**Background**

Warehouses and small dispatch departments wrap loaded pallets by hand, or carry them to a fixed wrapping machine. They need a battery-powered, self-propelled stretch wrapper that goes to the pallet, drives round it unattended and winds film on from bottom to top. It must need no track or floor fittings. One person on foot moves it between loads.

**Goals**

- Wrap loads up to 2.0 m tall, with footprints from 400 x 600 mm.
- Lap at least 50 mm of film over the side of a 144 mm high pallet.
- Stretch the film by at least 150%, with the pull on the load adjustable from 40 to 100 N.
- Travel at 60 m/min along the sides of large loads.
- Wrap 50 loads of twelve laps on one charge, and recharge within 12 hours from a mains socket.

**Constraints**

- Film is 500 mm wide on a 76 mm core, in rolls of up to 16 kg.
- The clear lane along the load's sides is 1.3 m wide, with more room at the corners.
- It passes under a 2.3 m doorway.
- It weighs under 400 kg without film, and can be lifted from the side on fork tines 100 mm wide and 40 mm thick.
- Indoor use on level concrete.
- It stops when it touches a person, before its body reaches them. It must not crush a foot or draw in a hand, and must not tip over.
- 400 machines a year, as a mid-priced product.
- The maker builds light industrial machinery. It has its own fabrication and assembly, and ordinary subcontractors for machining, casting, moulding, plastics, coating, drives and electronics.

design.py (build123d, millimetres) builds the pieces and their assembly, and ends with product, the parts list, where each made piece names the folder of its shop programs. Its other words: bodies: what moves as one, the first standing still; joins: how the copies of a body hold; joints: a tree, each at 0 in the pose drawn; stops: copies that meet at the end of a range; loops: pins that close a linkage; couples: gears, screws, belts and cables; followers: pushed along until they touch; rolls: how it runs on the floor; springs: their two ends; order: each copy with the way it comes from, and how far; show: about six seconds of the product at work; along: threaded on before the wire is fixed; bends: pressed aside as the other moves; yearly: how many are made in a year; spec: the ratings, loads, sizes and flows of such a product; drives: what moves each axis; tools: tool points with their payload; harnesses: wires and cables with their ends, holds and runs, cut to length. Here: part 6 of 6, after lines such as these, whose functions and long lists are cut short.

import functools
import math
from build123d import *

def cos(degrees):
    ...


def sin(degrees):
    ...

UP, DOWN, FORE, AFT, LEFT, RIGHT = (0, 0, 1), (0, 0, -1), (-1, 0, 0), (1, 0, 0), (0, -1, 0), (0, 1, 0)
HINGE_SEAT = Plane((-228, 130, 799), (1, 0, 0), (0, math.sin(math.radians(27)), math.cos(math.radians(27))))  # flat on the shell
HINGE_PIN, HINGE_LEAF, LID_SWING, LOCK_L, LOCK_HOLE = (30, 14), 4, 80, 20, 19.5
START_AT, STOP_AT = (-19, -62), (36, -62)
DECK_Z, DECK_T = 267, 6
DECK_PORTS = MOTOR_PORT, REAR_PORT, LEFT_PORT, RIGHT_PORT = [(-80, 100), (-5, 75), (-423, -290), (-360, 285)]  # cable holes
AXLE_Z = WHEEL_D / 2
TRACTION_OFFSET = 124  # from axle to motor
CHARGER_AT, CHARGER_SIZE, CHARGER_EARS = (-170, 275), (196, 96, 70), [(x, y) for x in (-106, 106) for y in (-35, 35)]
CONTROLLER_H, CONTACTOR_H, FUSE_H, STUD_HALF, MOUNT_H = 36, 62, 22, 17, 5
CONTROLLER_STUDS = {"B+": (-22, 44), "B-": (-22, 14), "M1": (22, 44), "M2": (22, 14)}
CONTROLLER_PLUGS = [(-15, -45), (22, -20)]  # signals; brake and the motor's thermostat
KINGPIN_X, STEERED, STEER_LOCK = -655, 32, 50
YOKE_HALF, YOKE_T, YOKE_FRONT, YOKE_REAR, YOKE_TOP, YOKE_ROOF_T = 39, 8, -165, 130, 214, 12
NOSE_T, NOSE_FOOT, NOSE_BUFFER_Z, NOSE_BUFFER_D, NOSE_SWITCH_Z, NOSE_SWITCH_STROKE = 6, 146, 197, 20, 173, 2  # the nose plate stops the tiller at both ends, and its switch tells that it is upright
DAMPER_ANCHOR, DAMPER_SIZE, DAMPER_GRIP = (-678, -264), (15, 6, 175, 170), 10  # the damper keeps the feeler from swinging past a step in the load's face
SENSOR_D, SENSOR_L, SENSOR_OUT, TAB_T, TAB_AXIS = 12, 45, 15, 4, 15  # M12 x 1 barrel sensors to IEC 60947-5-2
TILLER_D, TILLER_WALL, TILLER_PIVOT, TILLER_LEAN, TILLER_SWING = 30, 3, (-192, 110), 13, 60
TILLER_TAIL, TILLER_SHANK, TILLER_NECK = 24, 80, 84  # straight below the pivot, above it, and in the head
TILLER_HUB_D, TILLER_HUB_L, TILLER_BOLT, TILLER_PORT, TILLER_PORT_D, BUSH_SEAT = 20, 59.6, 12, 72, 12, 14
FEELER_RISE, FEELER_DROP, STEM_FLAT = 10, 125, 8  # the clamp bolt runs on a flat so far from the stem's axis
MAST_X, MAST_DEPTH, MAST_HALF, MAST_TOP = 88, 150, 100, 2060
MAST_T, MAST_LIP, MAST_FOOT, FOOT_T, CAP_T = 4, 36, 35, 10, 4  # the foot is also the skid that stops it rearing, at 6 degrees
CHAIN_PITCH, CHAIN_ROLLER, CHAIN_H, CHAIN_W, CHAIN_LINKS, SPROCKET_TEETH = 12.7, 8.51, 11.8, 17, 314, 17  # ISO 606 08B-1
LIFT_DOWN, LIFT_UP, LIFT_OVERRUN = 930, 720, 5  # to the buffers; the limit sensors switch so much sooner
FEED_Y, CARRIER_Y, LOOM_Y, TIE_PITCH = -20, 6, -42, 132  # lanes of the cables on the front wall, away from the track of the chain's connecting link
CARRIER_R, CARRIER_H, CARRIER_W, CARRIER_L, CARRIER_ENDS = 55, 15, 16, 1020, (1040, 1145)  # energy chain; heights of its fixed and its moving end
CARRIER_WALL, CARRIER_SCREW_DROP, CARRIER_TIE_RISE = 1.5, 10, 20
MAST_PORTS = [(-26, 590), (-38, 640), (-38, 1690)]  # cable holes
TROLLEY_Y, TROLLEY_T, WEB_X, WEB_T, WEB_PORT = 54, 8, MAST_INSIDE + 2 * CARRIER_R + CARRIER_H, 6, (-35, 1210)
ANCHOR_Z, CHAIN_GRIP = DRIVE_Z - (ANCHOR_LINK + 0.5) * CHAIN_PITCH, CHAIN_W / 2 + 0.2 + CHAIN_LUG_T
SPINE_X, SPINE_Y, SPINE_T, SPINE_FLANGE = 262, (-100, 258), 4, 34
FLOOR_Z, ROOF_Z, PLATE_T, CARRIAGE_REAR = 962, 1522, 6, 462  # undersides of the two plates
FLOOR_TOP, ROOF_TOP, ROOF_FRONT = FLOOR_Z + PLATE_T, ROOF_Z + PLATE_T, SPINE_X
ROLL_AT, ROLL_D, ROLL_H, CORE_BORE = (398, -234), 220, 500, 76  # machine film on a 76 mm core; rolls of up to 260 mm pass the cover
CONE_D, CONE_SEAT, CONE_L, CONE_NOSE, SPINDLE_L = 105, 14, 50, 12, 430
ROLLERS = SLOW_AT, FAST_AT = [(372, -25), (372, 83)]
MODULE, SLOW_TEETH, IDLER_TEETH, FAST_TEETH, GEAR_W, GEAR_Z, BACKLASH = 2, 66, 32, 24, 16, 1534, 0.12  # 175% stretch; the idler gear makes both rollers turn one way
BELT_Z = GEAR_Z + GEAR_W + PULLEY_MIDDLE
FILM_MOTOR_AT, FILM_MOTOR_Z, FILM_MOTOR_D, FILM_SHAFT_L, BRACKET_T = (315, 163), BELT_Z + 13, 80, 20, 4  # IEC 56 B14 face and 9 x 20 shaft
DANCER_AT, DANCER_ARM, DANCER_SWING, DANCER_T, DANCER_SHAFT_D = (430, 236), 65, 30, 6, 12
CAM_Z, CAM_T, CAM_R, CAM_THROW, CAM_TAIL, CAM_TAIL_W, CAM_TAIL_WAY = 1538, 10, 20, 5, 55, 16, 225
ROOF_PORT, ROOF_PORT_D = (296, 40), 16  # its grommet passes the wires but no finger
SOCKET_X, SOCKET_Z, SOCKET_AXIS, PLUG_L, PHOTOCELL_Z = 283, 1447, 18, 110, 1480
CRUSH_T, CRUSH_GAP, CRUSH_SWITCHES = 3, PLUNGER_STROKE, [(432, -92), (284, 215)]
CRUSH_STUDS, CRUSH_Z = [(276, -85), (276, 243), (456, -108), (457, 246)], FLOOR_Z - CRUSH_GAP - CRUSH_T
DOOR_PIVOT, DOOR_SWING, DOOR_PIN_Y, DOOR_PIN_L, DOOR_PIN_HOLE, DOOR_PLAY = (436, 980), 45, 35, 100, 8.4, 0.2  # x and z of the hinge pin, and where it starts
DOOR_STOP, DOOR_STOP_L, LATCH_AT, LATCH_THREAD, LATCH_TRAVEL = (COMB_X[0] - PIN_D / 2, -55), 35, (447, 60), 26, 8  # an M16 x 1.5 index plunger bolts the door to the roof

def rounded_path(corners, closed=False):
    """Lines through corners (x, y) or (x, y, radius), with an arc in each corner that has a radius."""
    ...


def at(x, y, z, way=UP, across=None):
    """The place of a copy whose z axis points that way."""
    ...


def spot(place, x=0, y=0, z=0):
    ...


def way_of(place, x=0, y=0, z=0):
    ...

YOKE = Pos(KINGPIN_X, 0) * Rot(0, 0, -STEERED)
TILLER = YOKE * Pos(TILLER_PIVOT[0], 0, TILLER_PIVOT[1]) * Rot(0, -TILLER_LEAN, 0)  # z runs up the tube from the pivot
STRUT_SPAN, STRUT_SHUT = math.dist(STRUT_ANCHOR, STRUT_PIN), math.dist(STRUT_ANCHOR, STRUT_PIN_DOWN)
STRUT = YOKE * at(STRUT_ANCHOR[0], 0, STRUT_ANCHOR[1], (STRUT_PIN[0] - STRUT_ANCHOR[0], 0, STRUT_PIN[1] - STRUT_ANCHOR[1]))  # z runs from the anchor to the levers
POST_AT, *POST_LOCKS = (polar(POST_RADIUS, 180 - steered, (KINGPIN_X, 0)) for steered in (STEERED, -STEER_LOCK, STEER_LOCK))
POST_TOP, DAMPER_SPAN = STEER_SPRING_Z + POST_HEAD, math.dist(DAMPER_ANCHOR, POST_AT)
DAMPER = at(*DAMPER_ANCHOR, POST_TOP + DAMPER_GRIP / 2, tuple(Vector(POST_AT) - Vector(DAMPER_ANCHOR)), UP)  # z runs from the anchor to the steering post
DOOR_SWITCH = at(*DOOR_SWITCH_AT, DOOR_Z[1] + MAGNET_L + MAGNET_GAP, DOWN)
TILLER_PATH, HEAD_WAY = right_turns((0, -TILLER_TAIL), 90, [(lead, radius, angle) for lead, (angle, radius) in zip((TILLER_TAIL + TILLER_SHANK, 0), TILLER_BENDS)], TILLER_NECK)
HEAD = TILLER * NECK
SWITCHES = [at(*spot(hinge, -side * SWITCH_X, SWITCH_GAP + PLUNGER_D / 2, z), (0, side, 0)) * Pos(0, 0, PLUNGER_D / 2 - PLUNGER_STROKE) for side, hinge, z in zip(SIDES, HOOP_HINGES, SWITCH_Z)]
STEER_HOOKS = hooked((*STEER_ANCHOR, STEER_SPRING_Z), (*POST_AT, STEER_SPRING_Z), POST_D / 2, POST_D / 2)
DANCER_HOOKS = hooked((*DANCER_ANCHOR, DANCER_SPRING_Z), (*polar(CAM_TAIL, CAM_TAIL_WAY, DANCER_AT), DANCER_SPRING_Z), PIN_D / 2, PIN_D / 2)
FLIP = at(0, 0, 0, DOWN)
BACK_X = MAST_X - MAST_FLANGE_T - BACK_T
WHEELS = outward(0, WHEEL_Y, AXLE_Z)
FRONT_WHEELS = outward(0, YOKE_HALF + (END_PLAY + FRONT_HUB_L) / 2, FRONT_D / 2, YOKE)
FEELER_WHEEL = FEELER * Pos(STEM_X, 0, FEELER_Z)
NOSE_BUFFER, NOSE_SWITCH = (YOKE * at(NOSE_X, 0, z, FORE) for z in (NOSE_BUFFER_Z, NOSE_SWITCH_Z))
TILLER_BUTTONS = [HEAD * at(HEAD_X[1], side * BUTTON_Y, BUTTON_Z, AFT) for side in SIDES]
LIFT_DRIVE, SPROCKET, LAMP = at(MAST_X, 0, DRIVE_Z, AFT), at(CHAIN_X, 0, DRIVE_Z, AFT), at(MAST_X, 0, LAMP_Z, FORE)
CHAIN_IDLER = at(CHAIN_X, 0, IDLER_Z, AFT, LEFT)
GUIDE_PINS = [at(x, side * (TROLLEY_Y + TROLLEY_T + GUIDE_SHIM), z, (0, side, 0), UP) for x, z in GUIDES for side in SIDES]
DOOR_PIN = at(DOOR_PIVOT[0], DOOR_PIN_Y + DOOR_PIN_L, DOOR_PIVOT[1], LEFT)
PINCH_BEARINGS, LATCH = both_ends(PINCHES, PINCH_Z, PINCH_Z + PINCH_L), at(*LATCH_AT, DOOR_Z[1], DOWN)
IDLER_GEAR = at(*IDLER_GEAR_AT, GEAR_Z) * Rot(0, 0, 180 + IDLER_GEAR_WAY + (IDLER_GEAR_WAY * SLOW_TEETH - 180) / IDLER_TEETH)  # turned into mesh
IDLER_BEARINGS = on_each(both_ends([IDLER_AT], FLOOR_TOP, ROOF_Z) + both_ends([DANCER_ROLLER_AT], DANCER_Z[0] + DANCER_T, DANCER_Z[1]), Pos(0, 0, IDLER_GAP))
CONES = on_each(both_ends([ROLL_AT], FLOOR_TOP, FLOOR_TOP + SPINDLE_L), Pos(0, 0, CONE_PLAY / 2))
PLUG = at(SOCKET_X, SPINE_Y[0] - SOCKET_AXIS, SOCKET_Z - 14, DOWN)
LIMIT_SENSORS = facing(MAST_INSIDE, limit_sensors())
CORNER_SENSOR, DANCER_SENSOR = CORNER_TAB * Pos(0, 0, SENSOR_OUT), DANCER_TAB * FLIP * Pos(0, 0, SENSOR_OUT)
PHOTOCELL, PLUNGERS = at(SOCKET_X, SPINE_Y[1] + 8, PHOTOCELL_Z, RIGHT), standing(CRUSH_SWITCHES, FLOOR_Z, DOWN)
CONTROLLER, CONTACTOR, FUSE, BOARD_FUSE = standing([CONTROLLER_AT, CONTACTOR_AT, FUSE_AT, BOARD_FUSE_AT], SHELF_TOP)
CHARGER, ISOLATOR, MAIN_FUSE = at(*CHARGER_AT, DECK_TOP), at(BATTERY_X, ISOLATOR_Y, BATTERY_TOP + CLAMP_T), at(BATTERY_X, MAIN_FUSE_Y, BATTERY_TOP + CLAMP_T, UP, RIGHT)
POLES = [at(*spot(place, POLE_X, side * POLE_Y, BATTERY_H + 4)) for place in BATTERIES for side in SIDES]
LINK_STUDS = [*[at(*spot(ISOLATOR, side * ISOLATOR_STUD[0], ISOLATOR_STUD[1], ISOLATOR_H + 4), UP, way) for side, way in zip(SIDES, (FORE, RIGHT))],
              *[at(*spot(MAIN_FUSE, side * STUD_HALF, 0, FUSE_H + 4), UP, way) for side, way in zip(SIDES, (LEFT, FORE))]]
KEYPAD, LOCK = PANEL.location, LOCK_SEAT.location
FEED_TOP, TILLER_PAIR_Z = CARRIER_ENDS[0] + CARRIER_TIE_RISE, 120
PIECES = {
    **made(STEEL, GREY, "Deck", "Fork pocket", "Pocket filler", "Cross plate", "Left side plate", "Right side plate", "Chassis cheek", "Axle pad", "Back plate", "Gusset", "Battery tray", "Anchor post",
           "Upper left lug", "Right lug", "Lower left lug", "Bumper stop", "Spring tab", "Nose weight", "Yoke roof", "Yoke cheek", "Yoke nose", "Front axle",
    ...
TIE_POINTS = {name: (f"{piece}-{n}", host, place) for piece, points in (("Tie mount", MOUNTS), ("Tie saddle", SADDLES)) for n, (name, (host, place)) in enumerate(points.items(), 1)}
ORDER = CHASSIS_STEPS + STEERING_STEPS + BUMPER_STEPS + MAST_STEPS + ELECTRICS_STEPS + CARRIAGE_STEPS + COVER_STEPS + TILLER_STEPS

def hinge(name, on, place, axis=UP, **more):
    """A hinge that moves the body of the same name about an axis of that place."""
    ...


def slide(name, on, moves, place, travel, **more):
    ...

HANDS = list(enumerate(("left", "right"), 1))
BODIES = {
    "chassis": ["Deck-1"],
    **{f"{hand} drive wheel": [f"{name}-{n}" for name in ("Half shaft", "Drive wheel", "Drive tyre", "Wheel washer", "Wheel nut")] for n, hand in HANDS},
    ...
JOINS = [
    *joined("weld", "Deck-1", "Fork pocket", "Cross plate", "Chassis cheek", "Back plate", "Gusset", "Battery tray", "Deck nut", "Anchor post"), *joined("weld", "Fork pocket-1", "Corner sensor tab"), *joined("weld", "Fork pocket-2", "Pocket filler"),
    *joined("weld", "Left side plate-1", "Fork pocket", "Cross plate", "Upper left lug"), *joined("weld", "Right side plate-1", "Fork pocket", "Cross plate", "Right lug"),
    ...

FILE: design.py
# The hoop bends on contact and turns a hinge bar, which opens its switch at 2 degrees and meets the stop bar at 4; hoop and bars are listed with the chassis
JOINTS = [
    *[hinge(f"{hand} drive wheel", "chassis", Pos(spot(WHEELS[n - 1])), LEFT) for n, hand in HANDS],
    hinge("steering", "chassis", YOKE * Pos(0, 0, DECK_Z), range=[STEERED - STEER_LOCK, STEERED + STEER_LOCK], holds_by="load"),
    hinge("steering damper", "chassis", DAMPER, AFT),
    slide("steering damper rod", "steering damper", "steering damper rod", DAMPER, [math.dist(DAMPER_ANCHOR, post) - DAMPER_SPAN for post in POST_LOCKS]),
    *[hinge(f"{hand} front wheel", "steering", FRONT_WHEELS[n - 1], (UP, DOWN)[n - 1]) for n, hand in HANDS],
    hinge("tiller", "steering", TILLER, LEFT, range=[0, TILLER_SWING], holds_by=["Gas spring-1", "Gas spring rod-1"]),
    hinge("gas spring", "steering", STRUT, AFT), slide("gas spring rod", "gas spring", "gas spring rod", STRUT, [STRUT_SHUT - STRUT_SPAN, 0]),
    slide("tiller switch", "steering", "tiller switch", NOSE_SWITCH, [0, NOSE_SWITCH_STROKE]),
    slide("feeler height", "steering", "feeler stem", FEELER_WHEEL, [-FEELER_DROP, FEELER_RISE], holds_by=["Stem clamp bolt-1", "Feeler stem-1"]),
    hinge("feeler wheel", "feeler stem", FEELER_WHEEL),
    slide("lift", "chassis", "carriage", at(WEB_X, 0, ANCHOR_Z), [-LIFT_DOWN, LIFT_UP]),
    hinge("lift sprocket", "chassis", SPROCKET), hinge("chain idler", "chassis", CHAIN_IDLER),
    *[hinge(f"guide roller {n}", "carriage", place) for n, place in enumerate(GUIDE_PINS, 1)],
    hinge("film motor", "carriage", at(*FILM_MOTOR_AT, BELT_Z)), hinge("slow roller", "carriage", at(*SLOW_AT, GEAR_Z)), hinge("fast roller", "carriage", at(*FAST_AT, GEAR_Z)),
    hinge("idler gear", "carriage", IDLER_GEAR), hinge("film idler", "carriage", IDLER_BEARINGS[0]),
    hinge("dancer", "carriage", at(*DANCER_AT, CAM_Z), range=[-DANCER_SWING, 0]), hinge("dancer roller", "dancer", IDLER_BEARINGS[-2]), hinge("film roll", "carriage", CONES[0]),
    slide("crush plate", "carriage", "crush plate", at(*SLOW_AT, CRUSH_Z), [0, CRUSH_GAP], holds_by="load"),  # it also tilts when one edge is lifted
    *[slide(f"{hand} crush switch", "carriage", f"{hand} crush switch", PLUNGERS[n - 1], [0, CRUSH_GAP], axis=DOWN) for n, hand in HANDS],
    hinge("roller door", "carriage", DOOR_PIN, DOWN, range=[0, DOOR_SWING], after={"door latch": LATCH_TRAVEL}, holds_by=["Door knob-1", "Carriage roof-1"]),
    slide("door latch", "roller door", "door latch", LATCH, [0, LATCH_TRAVEL], holds_by=["Door latch-1", "Door knob-1"]),
    *[hinge(f"pinch roller {n}", "roller door", place) for n, place in enumerate(PINCH_BEARINGS[::2], 1)],
    hinge("lid", "chassis", HINGE_SEAT.location * Pos(0, *HINGE_PIN), FORE, range=[0, LID_SWING], after={"lock": 90, "tiller": 20}, holds_by=["Hinge base-1", "Hinge leaf-1"]),
    hinge("lock", "lid", LOCK, range=[0, 90], holds_by=["Lock barrel-1", "Lock plug-1"]),
]
STOPS = [("steering", STEERED - STEER_LOCK, "Steering post-1", "Deck-1"), ("steering", STEERED + STEER_LOCK, "Steering post-1", "Deck-1"),
         ("tiller", 0, "Tiller-1", "Tiller buffer-1"), ("tiller", TILLER_SWING, "Tiller lever-1", "Yoke nose-1"),
         *[("feeler height", end, "Feeler stem-1", "Stem clamp bolt-1") for end in (-FEELER_DROP, FEELER_RISE)],
         ("lift", -LIFT_DOWN, "Trolley side-1", "Buffer-1"), ("lift", LIFT_UP, "Trolley side-1", "Buffer-2"),
         ("crush plate", 0, "Hanger washer-1", "Carriage floor-1"), ("crush plate", CRUSH_GAP, "Crush plate-1", "Carriage floor-1"),
         ("roller door", 0, "Upper door comb-1", "Door stop pin-1"), ("roller door", DOOR_SWING, "Door ear-1", "Carriage floor-1"),
         ("dancer", 0, "Dancer cam-1", "Dancer stop pin-1"), ("dancer", -DANCER_SWING, "Dancer cam-1", "Dancer stop pin-2"), ("lid", LID_SWING, "Hinge leaf-1", "Hinge base-1")]
SPRINGS = [("Steering spring-1", "chassis", "steering", STEER_HOOKS), ("Dancer spring-1", "carriage", "dancer", DANCER_HOOKS)]


# PACK   24 V from two batteries in series through the main switch and the 60 A main fuse, both in the link between them
# FUSED  PACK behind the 40 A fuse: contactor, traction controller (70 A for 10 s), traction motor 26 A on 10 mm2 and its brake 0.8 A; the motor's thermostat stops the controller
# VBAT   PACK behind the 20 A fuse: charger 12 A, drive board
# VMOT   VBAT through the stop relay, which closes only on precharged capacitors and is read back: lift bridge (7.5 A, limited to 15 A, 10 A breaker)
#        and film bridge (10 A, limited to 24 A, 12 A breaker in its live lead)
# +24V   VBAT through a 2 A fuse (STANDBY) and the stop button, which is also the daily off switch: lamp, encoder and limit sensors (Mast), corner sensor and backward button (Front)
# +5V    1 A converter on the drive board: both controllers and the displays (Lid); a second one gives the gate drivers 12 V
# SAFE   +24V through both bumper switches in series: stop relay, precharge, tiller switch and forward button (Front), dancer sensor, crush and door switches (Carriage)
# CRUSH  SAFE through both crush switches holds the relay in the lift's lowering lead; dropped, it brakes the motor, which can then only raise
# DOOR   SAFE through the door switch holds the relay in the film motor's lead; dropped, it brakes the motor
# BUMPER_B and DOOR_B run to GND through the second contacts of the same switches. If one opens, the board drops the stop relay and the contactor;
#        if it disagrees with its first channel, nothing starts again
# DRIVE  the upright tiller's switch or either travel button, each through a diode: contactor and the traction controller's key input; without it the brake falls in.
#        So it wraps only with the tiller up. The backward button is also the controller's reverse input, so with the bumper pressed in it can only back away.
#        The controller is set to ramps of 1 m/s2 and to 15 m/min backward, at which the brake cannot rear the machine
# SPEED  the drive board holds the machine to 60 m/min, and to 45 m/min in tight corners and by tiller with the carriage up; at strong film pull it speeds up at 0.5 m/s2
def terminal(on, by, place, **more):
    """The wires leave along the place's z axis, and their row runs along its x."""
    return {"on": on, "by": by, "at": spot(place), "out": way_of(place, *UP), "row": way_of(place, *AFT), **more}


def ring_lug(on, size, frame, point, way):
    return terminal(on, f"ring M{size}", Pos(spot(frame, *point)) * at(0, 0, 0, way, UP))


def booted(on, size, place):
    return ring_lug(on, size, place, (), way_of(place, *AFT))


def fuse_stud(on, frame, side, way):
    return ring_lug(on, 6, frame, (side * STUD_HALF, 0, FUSE_H + 4), way)


def contactor_stud(side):
    return ring_lug("Contactor-1", 6, CONTACTOR, (0, side * STUD_HALF, CONTACTOR_H + 4), (0, side, 0))


def controller_stud(name, way):
    return ring_lug("Traction controller-1", 6, CONTROLLER, (*CONTROLLER_STUDS[name], CONTROLLER_H + 4), way)


def controller_plug(n, housing):
    return terminal("Traction controller-1", housing, CONTROLLER * at(*CONTROLLER_PLUGS[n], CONTROLLER_H + 4))


def header(ref, board="Drive board-1", **more):
    return {"board": board, "ref": ref, **more}


def sensor_plug(on, place, way):
    """An angled M8 plug to IEC 61076-2-104."""
    return terminal(on, "M8 4", place * at(0, 0, -SENSOR_L, DOWN), exit=list(way), row=list(Vector(way).cross(Vector(way_of(place, *UP)))))


def tied(diameter, *names, **more):
    """Ties round a bundle of that diameter at these mounts."""
    return {name: {"tie": copy, "at": spot(place, z=MOUNT_H + diameter / 2), "along": way_of(place, *AFT), **more} for name in names for copy, _, place in [TIE_POINTS[name]]}


def inline(by, place, mate, body, **more):
    """One half of a plug pair; its wires leave along the place's z axis."""
    return {"by": by, "at": spot(place), "out": way_of(place, *UP), "row": way_of(place, *AFT), "mates": mate, "body": body, **more}


def lane(name, count):
    """Ties in a row, with the lengths between them."""
    return [item for n in range(1, count + 1) for item in (TIE_PITCH + 0.5, f"{name} {n}")][1:]


def fixed(place, **more):
    return {"at": spot(place), "along": way_of(place, *UP), **more}


def sensor_cable(start, sensor, signal, plus, minus, pin, rail="+24V", closed=False):
    """To IEC 60947-5-2 a normally closed output is on pin 2, the white core of a four-core cable; any other is on pin 4."""
    cable, output = ({"kind": "4x0.25 cable", "d": 4.8}, ["2", "white"]) if closed else ({"kind": "3x0.25 cable", "d": 4.3}, ["4", "black"])
    return {**cable, "from": start, "to": sensor, "cores": [[rail, plus, "1", "brown", 0.03], ["GND", minus, "3", "blue", 0.03], [signal, pin, *output, 0.01]]}


def bumper_cable(switch, *cores):
    """Cores (net, pin on the board) for the contacts 1-2 and 3-4."""
    plug = zip("1234", ("brown", "white", "blue", "black"), (0.6, 0.6, 0.01, 0.01))
    return {"kind": "4x0.25 cable", "d": 4.8, "from": "board", "to": switch, "cores": [[*core, *pole] for core, pole in zip(cores, plug)]}


def strap(name, after, net, wire, amps, start, finish, *way):
    return {"name": name, "after": after, "ends": {"a": start, "b": finish}, "runs": [["a", *way, "b"]], "wires": [[net, "a.1", "b.1", wire, amps]]}


RED_16, BLACK_16, PORT_Z = "16 mm2 flex red", "16 mm2 flex black", DECK_Z + DECK_T / 2
MAST_WAYS = [[MAST_X + MAST_T / 2, y, z] for y, z in MAST_PORTS]
UP_THE_TILLER = [list((TILLER * (Plane.XZ * Wire(rounded_path(TILLER_PATH)))) @ (k / 8)) for k in range(2, 8)]
CARRIAGE_CORES = [("GND", "power.1", "1.5 mm2 black", 10), ("FILM", "power.2", "1.5 mm2 red", 10), ("SAFE", "signals.1", "0.25 mm2 brown", 0.1), ("GND", "signals.2", "0.25 mm2 blue", 0.06),
                  ("PHOTO", "signals.3", "0.25 mm2 white", 0.01), ("DANCER", "signals.4", "0.25 mm2 grey", 0.01), ("CRUSH", "signals.5", "0.25 mm2 pink", 0.02), ("DOOR", "signals.6", "0.25 mm2 violet", 0.02),
                  ("DOOR_B", "signals.7", "0.25 mm2 green", 0.01)]
TILLER_CORES = [("+24V", "brown", 0.4), ("FORWARD", "white", 0.4), ("BACKWARD", "blue", 0.4), ("UPRIGHT", "black", 0.4), ("SAFE", "grey", 0.4)]
LID_CORES = [("+5V", "red", 0.3), ("GND", "blue", 0.3), ("BUS_A", "green", 0.03), ("STANDBY", "brown", 0.8), ("+24V", "white", 0.8), ("BUS_B", "yellow", 0.03)]
TILLER_PAIR, LID_PAIR = YOKE * at(-48, YOKE_HALF - YOKE_T - 7, TILLER_PAIR_Z, FORE), at(BACK_X - 7, 150, 520)
HARNESSES = [
    strap("Fuse link", "Unit screw-8", "FUSED", RED_16, 26, fuse_stud("Traction fuse-1", FUSE, -1, LEFT), contactor_stud(1), 88),
    strap("Contactor link", "Unit screw-8", "B+", RED_16, 26, contactor_stud(-1), controller_stud("B+", RIGHT), 60),
    strap("Branch link", "Unit screw-8", "PACK", RED_16, 18, fuse_stud("Traction fuse-1", FUSE, 1, AFT), fuse_stud("Board fuse-1", BOARD_FUSE, -1, FORE), 76),
    strap("Battery plus", "Battery nut-2", "PACK", RED_16, 44, booted("Battery-2", 8, POLES[3]), fuse_stud("Traction fuse-1", FUSE, 1, (-1, 3, 0)), 380, [-290, 100, 485], [-190, 190, 390], [-150, 200, 345]),
    strap("Left battery link", "Battery nut-2", "MIDDLE_IN", BLACK_16, 44, booted("Battery-1", 8, POLES[1]), booted("Main switch-1", 6, LINK_STUDS[0]), 110),
    strap("Switch link", "Battery nut-2", "MIDDLE", BLACK_16, 44, booted("Main switch-1", 6, LINK_STUDS[1]), booted("Main fuse-1", 6, LINK_STUDS[2]), 150),
    strap("Right battery link", "Battery nut-2", "MIDDLE_OUT", BLACK_16, 44, booted("Main fuse-1", 6, LINK_STUDS[3]), booted("Battery-2", 8, POLES[2]), 120),
    strap("Battery minus", "Battery nut-2", "GND", BLACK_16, 44, booted("Battery-1", 8, POLES[0]), controller_stud("B-", FORE), 285, [-290, -82, 480], [-235, -70, 375]),
    {"name": "Board supply", "after": "Drive board screw-6",
     "ends": {"board": header("J1"), "fuse": fuse_stud("Board fuse-1", BOARD_FUSE, 1, LEFT), "minus": controller_stud("B-", LEFT)},
     "runs": [["board", 190, [-40, 40, 385], [5, 85, 345], "fuse"], ["board", 270, [-80, 0, 395], [-140, -100, 385], [-164, -108, 358], "minus"]],
     "wires": [["VBAT", "fuse.1", "board.2", "AWG12 silicone red", 18], ["GND", "minus.1", "board.1", "AWG12 silicone black", 18]]},
    {"name": "Traction motor", "after": "Shelf screw-4",
     "ends": {"motor": terminal("Transaxle-1", "lead", Pos(-TRACTION_OFFSET, MOTOR_PORT[1], AXLE_Z) * Rot(0, 30, 0) * at(0, 0, 56, UP, RIGHT), pitch=7),
              "m1": controller_stud("M1", AFT), "m2": controller_stud("M2", AFT), "brake": controller_plug(1, "Mini-Fit 2x3")},
     "holds": tied(11, "shelf"),
     "runs": [{"via": ["motor", 185, [*MOTOR_PORT, PORT_Z], "shelf"], "cover": "braid"}, ["shelf", 105, [-88, -18, 340], "m1"], ["shelf", 140, [-84, -45, 345], "m2"], ["shelf", 185, [-92, -50, 365], "brake"]],
     "wires": [["M1", "motor.3", "m1.1", "10 mm2 flex red", 26], ["M2", "motor.4", "m2.1", "10 mm2 flex black", 26],
               ["BRAKE+", "motor.1", "brake.1", "AWG20 flex yellow", 0.8], ["BRAKE-", "motor.2", "brake.2", "AWG20 flex blue", 0.8],
               ["THERMOSTAT+", "motor.5", "brake.4", "AWG22 flex white", 0.01], ["THERMOSTAT-", "motor.6", "brake.5", "AWG22 flex grey", 0.01]]},
    {"name": "Charger", "after": "Charger screw-4",
     "ends": {"leads": terminal("Charger-1", "lead", CHARGER * at(70, -CHARGER_SIZE[1] / 2, 60, LEFT), pitch=5), "fuse": fuse_stud("Board fuse-1", BOARD_FUSE, 1, RIGHT), "minus": controller_stud("B-", (1, -1, 0))},
     "runs": [["leads", 155, [-70, 195, 338], [-15, 190, 338], "fuse"], ["leads", 455, [-100, 170, 365], [-100, 60, 405], [-100, -60, 415], [-115, -110, 385], "minus"]],
     "wires": [["VBAT", "leads.1", "fuse.1", "AWG12 silicone red", 12], ["GND", "leads.2", "minus.1", "AWG12 silicone black", 12]]},
    {"name": "Traction signals", "after": "Charger screw-4",
     "ends": {"board": header("J8"), "controller": controller_plug(0, "Mini-Fit 2x2"), "coil": terminal("Contactor-1", "lead", CONTACTOR * at(22, 0, 40, AFT)),
              "inhibit": terminal("Charger-1", "lead", CHARGER * at(45, -CHARGER_SIZE[1] / 2, 60, LEFT))},
     "runs": [["board", 160, [-110, -115, 390], "controller"], ["board", 195, [-85, -20, 375], [-100, 45, 355], "coil"], ["board", 375, [-85, -30, 390], [-115, 100, 390], [-125, 190, 345], "inhibit"]],
     "wires": [*[[net, f"board.{n}", f"controller.{n}", f"AWG22 flex {colour}", 0.1] for n, (net, colour) in enumerate([("DRIVE", "orange"), ("SPEED", "white"), ("BACKWARD", "grey"), ("GND", "blue")], 1)],
               ["DRIVE", "board.5", "coil.1", "AWG22 flex orange", 0.3], ["COIL", "board.6", "coil.2", "AWG22 flex violet", 0.3],
               ["+24V", "board.7", "inhibit.1", "AWG22 flex brown", 0.01], ["CHARGING", "board.8", "inhibit.2", "AWG22 flex green", 0.01]]},
    {"name": "Mast", "after": "Gearmotor screw-4",
     "ends": {"signals": header("J4", after="Shelf screw-4", fitted_in_place=True), "power": header("J2", after="Shelf screw-4"), "lamp": terminal("Warning lamp-1", "JST XH 2", LAMP * at(0, 0, -7, DOWN)),
              "bottom": sensor_plug("Limit sensor-1", LIMIT_SENSORS[0], RIGHT), "top": sensor_plug("Limit sensor-2", LIMIT_SENSORS[1], DOWN),
              "motor": terminal("Lift gearmotor-1", "Mini-Fit 2x3", LIFT_DRIVE * at(-40, -255, -41, LEFT))},
     "holds": {**tied(9, "loom", after="Shelf screw-4"), **tied(9, *lane("loom", 8)[::2]), "cowl": fixed(at(82, *MAST_PORTS[2], FORE))},
     "runs": [["signals", 155, "loom"], ["power", 172, "loom"], ["bottom", 435, [30, 100, 200], [*REAR_PORT, PORT_Z], [0, 72, 320], "loom"], ["loom 7", 72, [102, -22, 1512], "lamp"],
              {"via": ["loom", 240, [66, -38, 600], MAST_WAYS[1], *lane("loom", 8), 90, MAST_WAYS[2], "cowl"], "cover": "braid"},
              ["cowl", 52, "motor"], ["cowl", 220, [35, 20, 1705], "top"]],
     "wires": [["LIFT_A", "power.1", "motor.1", "AWG16 flex red", 7.5], ["LIFT_B", "power.2", "motor.2", "AWG16 flex black", 7.5],
               ["+24V", "signals.4", "lamp.1", "AWG24 flex brown", 0.1], ["LAMP", "signals.5", "lamp.2", "AWG24 flex white", 0.1]],
     "cables": [sensor_cable("signals", "top", "TOP", "1", "7", "11", closed=True), sensor_cable("signals", "bottom", "BOTTOM", "2", "8", "12", closed=True),
                {"kind": "3x0.14 screened cable", "d": 3.9, "from": "signals", "to": "motor",
                 "cores": [["+24V", "3", "3", "brown", 0.02], ["GND", "9", "4", "blue", 0.02], ["PULSE", "6", "5", "black", 0.01]]}]},
    {"name": "Carriage feed", "after": "Gearmotor screw-4",
     "ends": {"signals": header("J5", after="Shelf screw-4"), "power": header("J3", after="Shelf screw-4", mm2=1.5), "jacket": fixed(at(45, -15, 425), by="strip"),
              "plug": terminal("Carriage socket-1", "M23 9", PLUG * Pos(0, 0, PLUG_L), drawn="Carriage plug-1", after="Carriage plug-1", fitted_in_place=True)},
     "holds": {**tied(7, "feed", after="Shelf screw-4"), **tied(7, *lane("feed", 4)[::2], "bow", "loop"), **tied(7, "trolley", "bar", after="Energy chain screw-1"),
               "slot": fixed(at(WEB_X - 3, 3.7 - TROLLEY_Y, WEB_PORT[1] - 3, (1, 0, 1)), tie="Trolley side-1", after="Energy chain screw-1")},
     "runs": [["signals", 125, "jacket"], ["power", 105, "jacket"],
              ["jacket", 72, "feed", 190, [66, -26, 555], MAST_WAYS[0], *lane("feed", 4), 120, [100, -31, FEED_TOP + 62], "bow", 115, [100, 17, FEED_TOP + 62], "loop"],
              {"via": ["loop", CARRIER_L + 2 * CARRIER_TIE_RISE - 2, "trolley"], "chain": True},
              ["trolley", 156, "slot", 63, "bar"],
              {"via": ["bar", 188, [252, -118, 1217], [261, -146, 1240], [272, -138, 1283], "plug"], "cover": "conduit 8"}],
     "wires": [[net, pin, f"jacket.{n}", wire, amps] for n, (net, pin, wire, amps) in enumerate(CARRIAGE_CORES, 1)],
     "cables": [{"kind": "2x1.5+7x0.25 chain cable", "d": 7, "from": "jacket", "to": "plug", "cores": [[net, str(n), str(n), wire, amps] for n, (net, _, wire, amps) in enumerate(CARRIAGE_CORES, 1)]}]},
    {"name": "Carriage", "after": "Bracket screw-2",
     "ends": {"socket": terminal("Carriage socket-1", "solder", at(SOCKET_X, SPINE_Y[0] + 8, SOCKET_Z, RIGHT), pitch=2.4), "photocell": sensor_plug("Photocell-1", PHOTOCELL, DOWN),
              "dancer": sensor_plug("Dancer sensor-1", DANCER_SENSOR, FORE), "left": sensor_plug("Crush switch-1", PLUNGERS[0], FORE), "right": sensor_plug("Crush switch-2", PLUNGERS[1], LEFT),
              "gate": terminal("Door switch-1", "lead", DOOR_SWITCH * at(0, 0, -SENSOR_L, DOWN), pitch=1.5),
              "motor": terminal("Film motor-1", "spade 6.3", Pos(*FILM_MOTOR_AT) * at(0, -FILM_MOTOR_D / 2, FILM_MOTOR_Z + 9, LEFT), pitch=10)},
     "holds": {**tied(10, "spine 1"), **tied(4.3, "spine 2", "roof", *lane("crush", 3)[::2], "crush left", "crush right"), "port": fixed(at(*ROOF_PORT, ROOF_Z))},
     "runs": [["socket", 70, "spine 1", 147, "spine 2", 103, "photocell"], ["spine 1", 125, [290, 32, 1475], "port", 130, [298, 55, 1578], "motor"], ["port", 155, [305, 70, 1546], [335, 130, 1537], "roof", 62, "dancer"],
              *[{"via": way, "cover": "sleeve"} for way in (["port", 105, [308, 30, 1580], "gate"], ["spine 1", 115, *lane("crush", 3)],
                                                            ["crush 3", 245, [280, -10, 1020], [290, -70, 980], [300, -92, 974], "crush left", 110, "left"], ["crush 3", 140, [275, 50, 1055], "crush right", 95, "right"])]],
     "wires": [["GND", "socket.1", "motor.1", "1.5 mm2 flex black", 10], ["FILM", "socket.2", "motor.2", "1.5 mm2 flex red", 10],
               ["SAFE", "socket.3", "left.1", "AWG24 flex brown", 0.02], ["CRUSH_LINK", "left.2", "right.1", "AWG24 flex white", 0.02], ["CRUSH", "right.2", "socket.7", "AWG24 flex pink", 0.02],
               ["SAFE", "socket.3", "gate.1", "AWG24 flex brown", 0.02], ["DOOR", "gate.2", "socket.8", "AWG24 flex violet", 0.02],
               ["GND", "socket.4", "gate.3", "AWG24 flex blue", 0.01], ["DOOR_B", "gate.4", "socket.9", "AWG24 flex green", 0.01]],
     "cables": [sensor_cable("socket", "photocell", "PHOTO", "3", "4", "5", "SAFE"), sensor_cable("socket", "dancer", "DANCER", "3", "4", "6", "SAFE")]},
    {"name": "Front", "after": "Charger screw-4",
     "ends": {"board": header("J6"), "corner": sensor_plug("Corner sensor-1", CORNER_SENSOR, way_of(CORNER_SENSOR, *AFT)), "pair": inline("M8 5", TILLER_PAIR * FLIP, "Tiller.pair", "steering", fitted_in_place=True),
              **{hand: sensor_plug(f"Bumper switch-{n}", SWITCHES[n - 1], way) for (n, hand), way in zip(HANDS, ((cos(45), 0, sin(45)), UP))}},
     "holds": {**tied(12, "deck 1"), **tied(8, "deck 2", "deck 3"), **tied(5, "deck 4", "deck 5", "cross plate", "left guard", "right guard"), "under": fixed(at(*LEFT_PORT, DECK_Z - 20, DOWN))},
     "runs": [{"via": ["board", 215, [-65, -175, 365], [-105, -214, 305], "deck 1"], "cover": "spiral"}, ["deck 1", 155, "deck 3"],
              ["deck 3", 285, "deck 5", 305, [-310, 240, 290], [-345, 278, 298], [*RIGHT_PORT, PORT_Z], "right guard", 110, "right"],
              ["deck 1", 205, [-305, -219, 284], "deck 2", 125, [-408, -272, 298], [*LEFT_PORT, PORT_Z], "under", 150, "left guard", 150, "left"],
              ["under", 100, "cross plate", 155, "corner"],
              ["deck 3", 265, [-290, -20, 282], "deck 4", 555, [-540, 0, 290], [-595, 0, 350], [-635, 0, 388], [KINGPIN_X, 0, 340], [KINGPIN_X, 0, 200], spot(YOKE, 8, 14, 145), "pair"]],
     "cables": [sensor_cable("board", "corner", "CORNER", "6", "7", "8"),
                {"kind": "5x0.25 robot cable", "d": 5.2, "from": "board", "to": "pair", "cores": [[net, str(n), str(n), colour, amps] for n, (net, colour, amps) in enumerate(TILLER_CORES, 1)]},
                bumper_cable("left", ("+24V", "9"), ("BUMPER", "10"), ("GND", "16"), ("BUMPER_B_LINK", "15")),
                bumper_cable("right", ("BUMPER", "11"), ("SAFE", "12"), ("BUMPER_B_LINK", "14"), ("BUMPER_B", "13"))]},
    {"name": "Tiller", "after": "Tiller bush-2",
     "ends": {"pair": inline("M8 5", TILLER_PAIR, "Front.pair", "steering", after="Tiller pivot nut-1"), "upright": {**sensor_plug("Tiller switch-1", NOSE_SWITCH, DOWN), "after": "Tiller pivot nut-1"},
              **{name: terminal(f"Travel button-{n}", "solder", TILLER_BUTTONS[n - 1] * at(0, 0, -14, DOWN), after="@head") for n, name in enumerate(("forward", "backward"), 1)}},
     "holds": {**tied(4.2, "yoke", after="Tiller pivot nut-1"), "tiller": fixed(TILLER * Pos(0, TILLER_D / 2 + 2, 40), tie="Tiller-1"), "head": fixed(HEAD * at(TILLER_NECK - 4, 0, 10, AFT), by="glue", on="Tiller-1")},
     "runs": [{"via": ["pair", 16, "yoke", 150, spot(YOKE, -150, 26, 122), spot(YOKE, -185, 26, 127), "tiller", 985, spot(TILLER, 0, 14, TILLER_PORT), spot(TILLER, 0, 0, TILLER_PORT + 25), *UP_THE_TILLER, "head"], "cover": "sleeve"},
              ["head", 37, "forward"], ["head", 37, "backward"], {"via": ["yoke", 85, spot(YOKE, -118, 8, 122), "upright"], "cover": "sleeve"}],
     "wires": [*[[net, f"pair.{n}", end, f"AWG24 flex {colour}", amps] for n, ((net, colour, amps), end) in enumerate(zip(TILLER_CORES, ("backward.1", "forward.2", "backward.2", "upright.4", "upright.1")), 1)],
               ["SAFE", "upright.1", "forward.1", "AWG24 flex grey", 0.4]]},
    {"name": "Lid feed", "after": "Shelf screw-4",
     "ends": {"drive": header("J7"), "pair": inline("Micro-Fit 2x3", LID_PAIR * FLIP, "Lid.pair", "chassis")},
     "holds": tied(4.2, "back 1", "back 2", "back 3"),
     "runs": [{"via": ["drive", 110, "back 1", 151, "back 2", 125, "back 3", 55, "pair"], "cover": "twisted"}],
     "wires": [[net, f"drive.{n}", f"pair.{n}", f"AWG24 flex {colour}", amps] for n, (net, colour, amps) in enumerate(LID_CORES, 1)]},
    {"name": "Lid", "after": "Hinge base nut-4",
     "ends": {"pair": inline("Micro-Fit 2x3", LID_PAIR, "Lid feed.pair", "chassis", after="@shell"), "panel": header("J1", "Panel board-1")},
     "holds": {**tied(4.2, "shell", "lid"), "shoulder": fixed(at(20, 150, 763, (-3, 0, 1), RIGHT), by="tape", on="Shell-1"), "crown": fixed(at(-290, -10, 835, LEFT), by="tape", on="Lid-1")},
     "runs": [{"via": ["pair", 262, "shoulder", 228, "shell", 140, [-225, 95, 770], "lid", 138, "crown", 180, [-265, -70, 800], [-245, -90, 755], "panel"], "cover": "twisted"}],
     "wires": [[net, f"pair.{n}", f"panel.{n}", f"AWG24 flex {colour}", amps] for n, (net, colour, amps) in enumerate(LID_CORES, 1)]},
    {"name": "Buttons", "after": "Panel board screw-8",
     "ends": {"panel": header("J2", "Panel board-1"), **{name.lower(): terminal(f"{name} contacts-1", "ferrule", KEYPAD * at(*point, -45, DOWN), pitch=12) for name, point in (("Start", START_AT), ("Stop", STOP_AT))}},
     "runs": [["panel", 115, spot(KEYPAD, -20, -35, -80), "start"], ["panel", 140, spot(KEYPAD, 10, -35, -85), "stop"]],
     "wires": [["START_KEY", "panel.1", "start.1", "AWG22 flex green", 0.01], ["GND", "panel.2", "start.2", "AWG22 flex blue", 0.01],
               ["STANDBY", "panel.3", "stop.1", "AWG22 flex brown", 0.8], ["+24V", "panel.4", "stop.2", "AWG22 flex white", 0.8]]},
]

product = {
    "name": "Self-propelled pallet stretch wrapper",
    "yearly": 400,
    "pieces": PIECES,
    "bodies": BODIES,
    "joins": JOINS,
    "joints": JOINTS,
    "stops": [{"joint": joint, "at": value, "between": pair} for joint, value, *pair in STOPS],
    "springs": [{"copy": copy, "from": [fixed, list(hooks[0])], "to": [moving, list(hooks[1])]} for copy, fixed, moving, hooks in SPRINGS],
    "loops": [{"between": ["gas spring rod", "tiller"], "at": spot(STRUT, z=STRUT_SPAN), "axis": way_of(STRUT, *AFT)},
              {"between": ["steering damper rod", "steering"], "at": spot(DAMPER, z=DAMPER_SPAN), "axis": list(UP)}],
    "followers": [*[{"joint": f"{hand} crush switch", "between": [f"Crush switch plunger-{n}", "Crush plate-1"], "toward": -1} for n, hand in HANDS],
                  {"joint": "tiller switch", "between": ["Tiller switch plunger-1", "Tiller-1"], "toward": 1}],
    "couples": [{"follows": "lift sprocket", "drive": "lift", "ratio": 360 / (SPROCKET_TEETH * CHAIN_PITCH), "between": ["Drive sprocket-1", "Connecting link-1"], "belt": "Lift chain-1"},
                {"follows": "chain idler", "drive": "lift sprocket", "between": ["Idler sprocket-1", "Drive sprocket-1"], "belt": "Lift chain-1"},
                {"follows": "film motor", "drive": "fast roller", "between": ["Motor pulley-1", "Roller pulley-1"], "belt": "Film belt-1"},
                {"follows": "idler gear", "drive": "fast roller", "ratio": -FAST_TEETH / IDLER_TEETH, "between": ["Idler gear-1", "Fast gear-1"]},
                {"follows": "slow roller", "drive": "idler gear", "ratio": -IDLER_TEETH / SLOW_TEETH, "between": ["Slow gear-1", "Idler gear-1"]}],
    "rolls": {"along": list(FORE), "wheels": [[f"{hand} drive wheel", f"Drive tyre-{n}"] for n, hand in HANDS]},
    # One motor and one brake serve both wheels through the differential; each wheel is given half
    "drives": [*[{"joint": f"{hand} drive wheel", "by": ["Transaxle-1", f"Half shaft-{n}"], "rated": 21, "peak": 55, "speed": 515, "brake": True} for n, hand in HANDS],  # 70 m/min
               {"joint": "lift", "by": ["Lift gearmotor-1", "Lift shaft-1"], "rated": 1000, "peak": 2000, "speed": 67, "brake": True},
               {"joint": "fast roller", "by": ["Film motor-1", "Film motor shaft-1"], "rated": 4.6, "peak": 11, "speed": 2400, "brake": False}],
    "tools": [{"on": "Lower cone-1", "at": [*ROLL_AT, FLOOR_TOP + CONE_SEAT + ROLL_H / 2], "payload_kg": 16}],
    "bends": [["Energy chain-1", "Energy chain screw-1"]],
    "harnesses": HARNESSES,
    "order": ORDER,
    "show": [{"move": {"lift": -LIFT_DOWN, "steering": STEERED}, "seconds": 1.5},
             {"move": {"roll": 900, "lift": LIFT_UP, "fast roller": 1440, "film roll": -170, "dancer": -20, "feeler wheel": 390,
                       **{f"{hand} front wheel": 573 for _, hand in HANDS}}, "seconds": 3.5, "steady": True},
             {"move": {"lift": 0, "steering": -15, "dancer": 0, "tiller": 45}, "seconds": 1.5}],
    "spec": {"grams": 320000, "volts": 24},  # the mass is an estimate
}
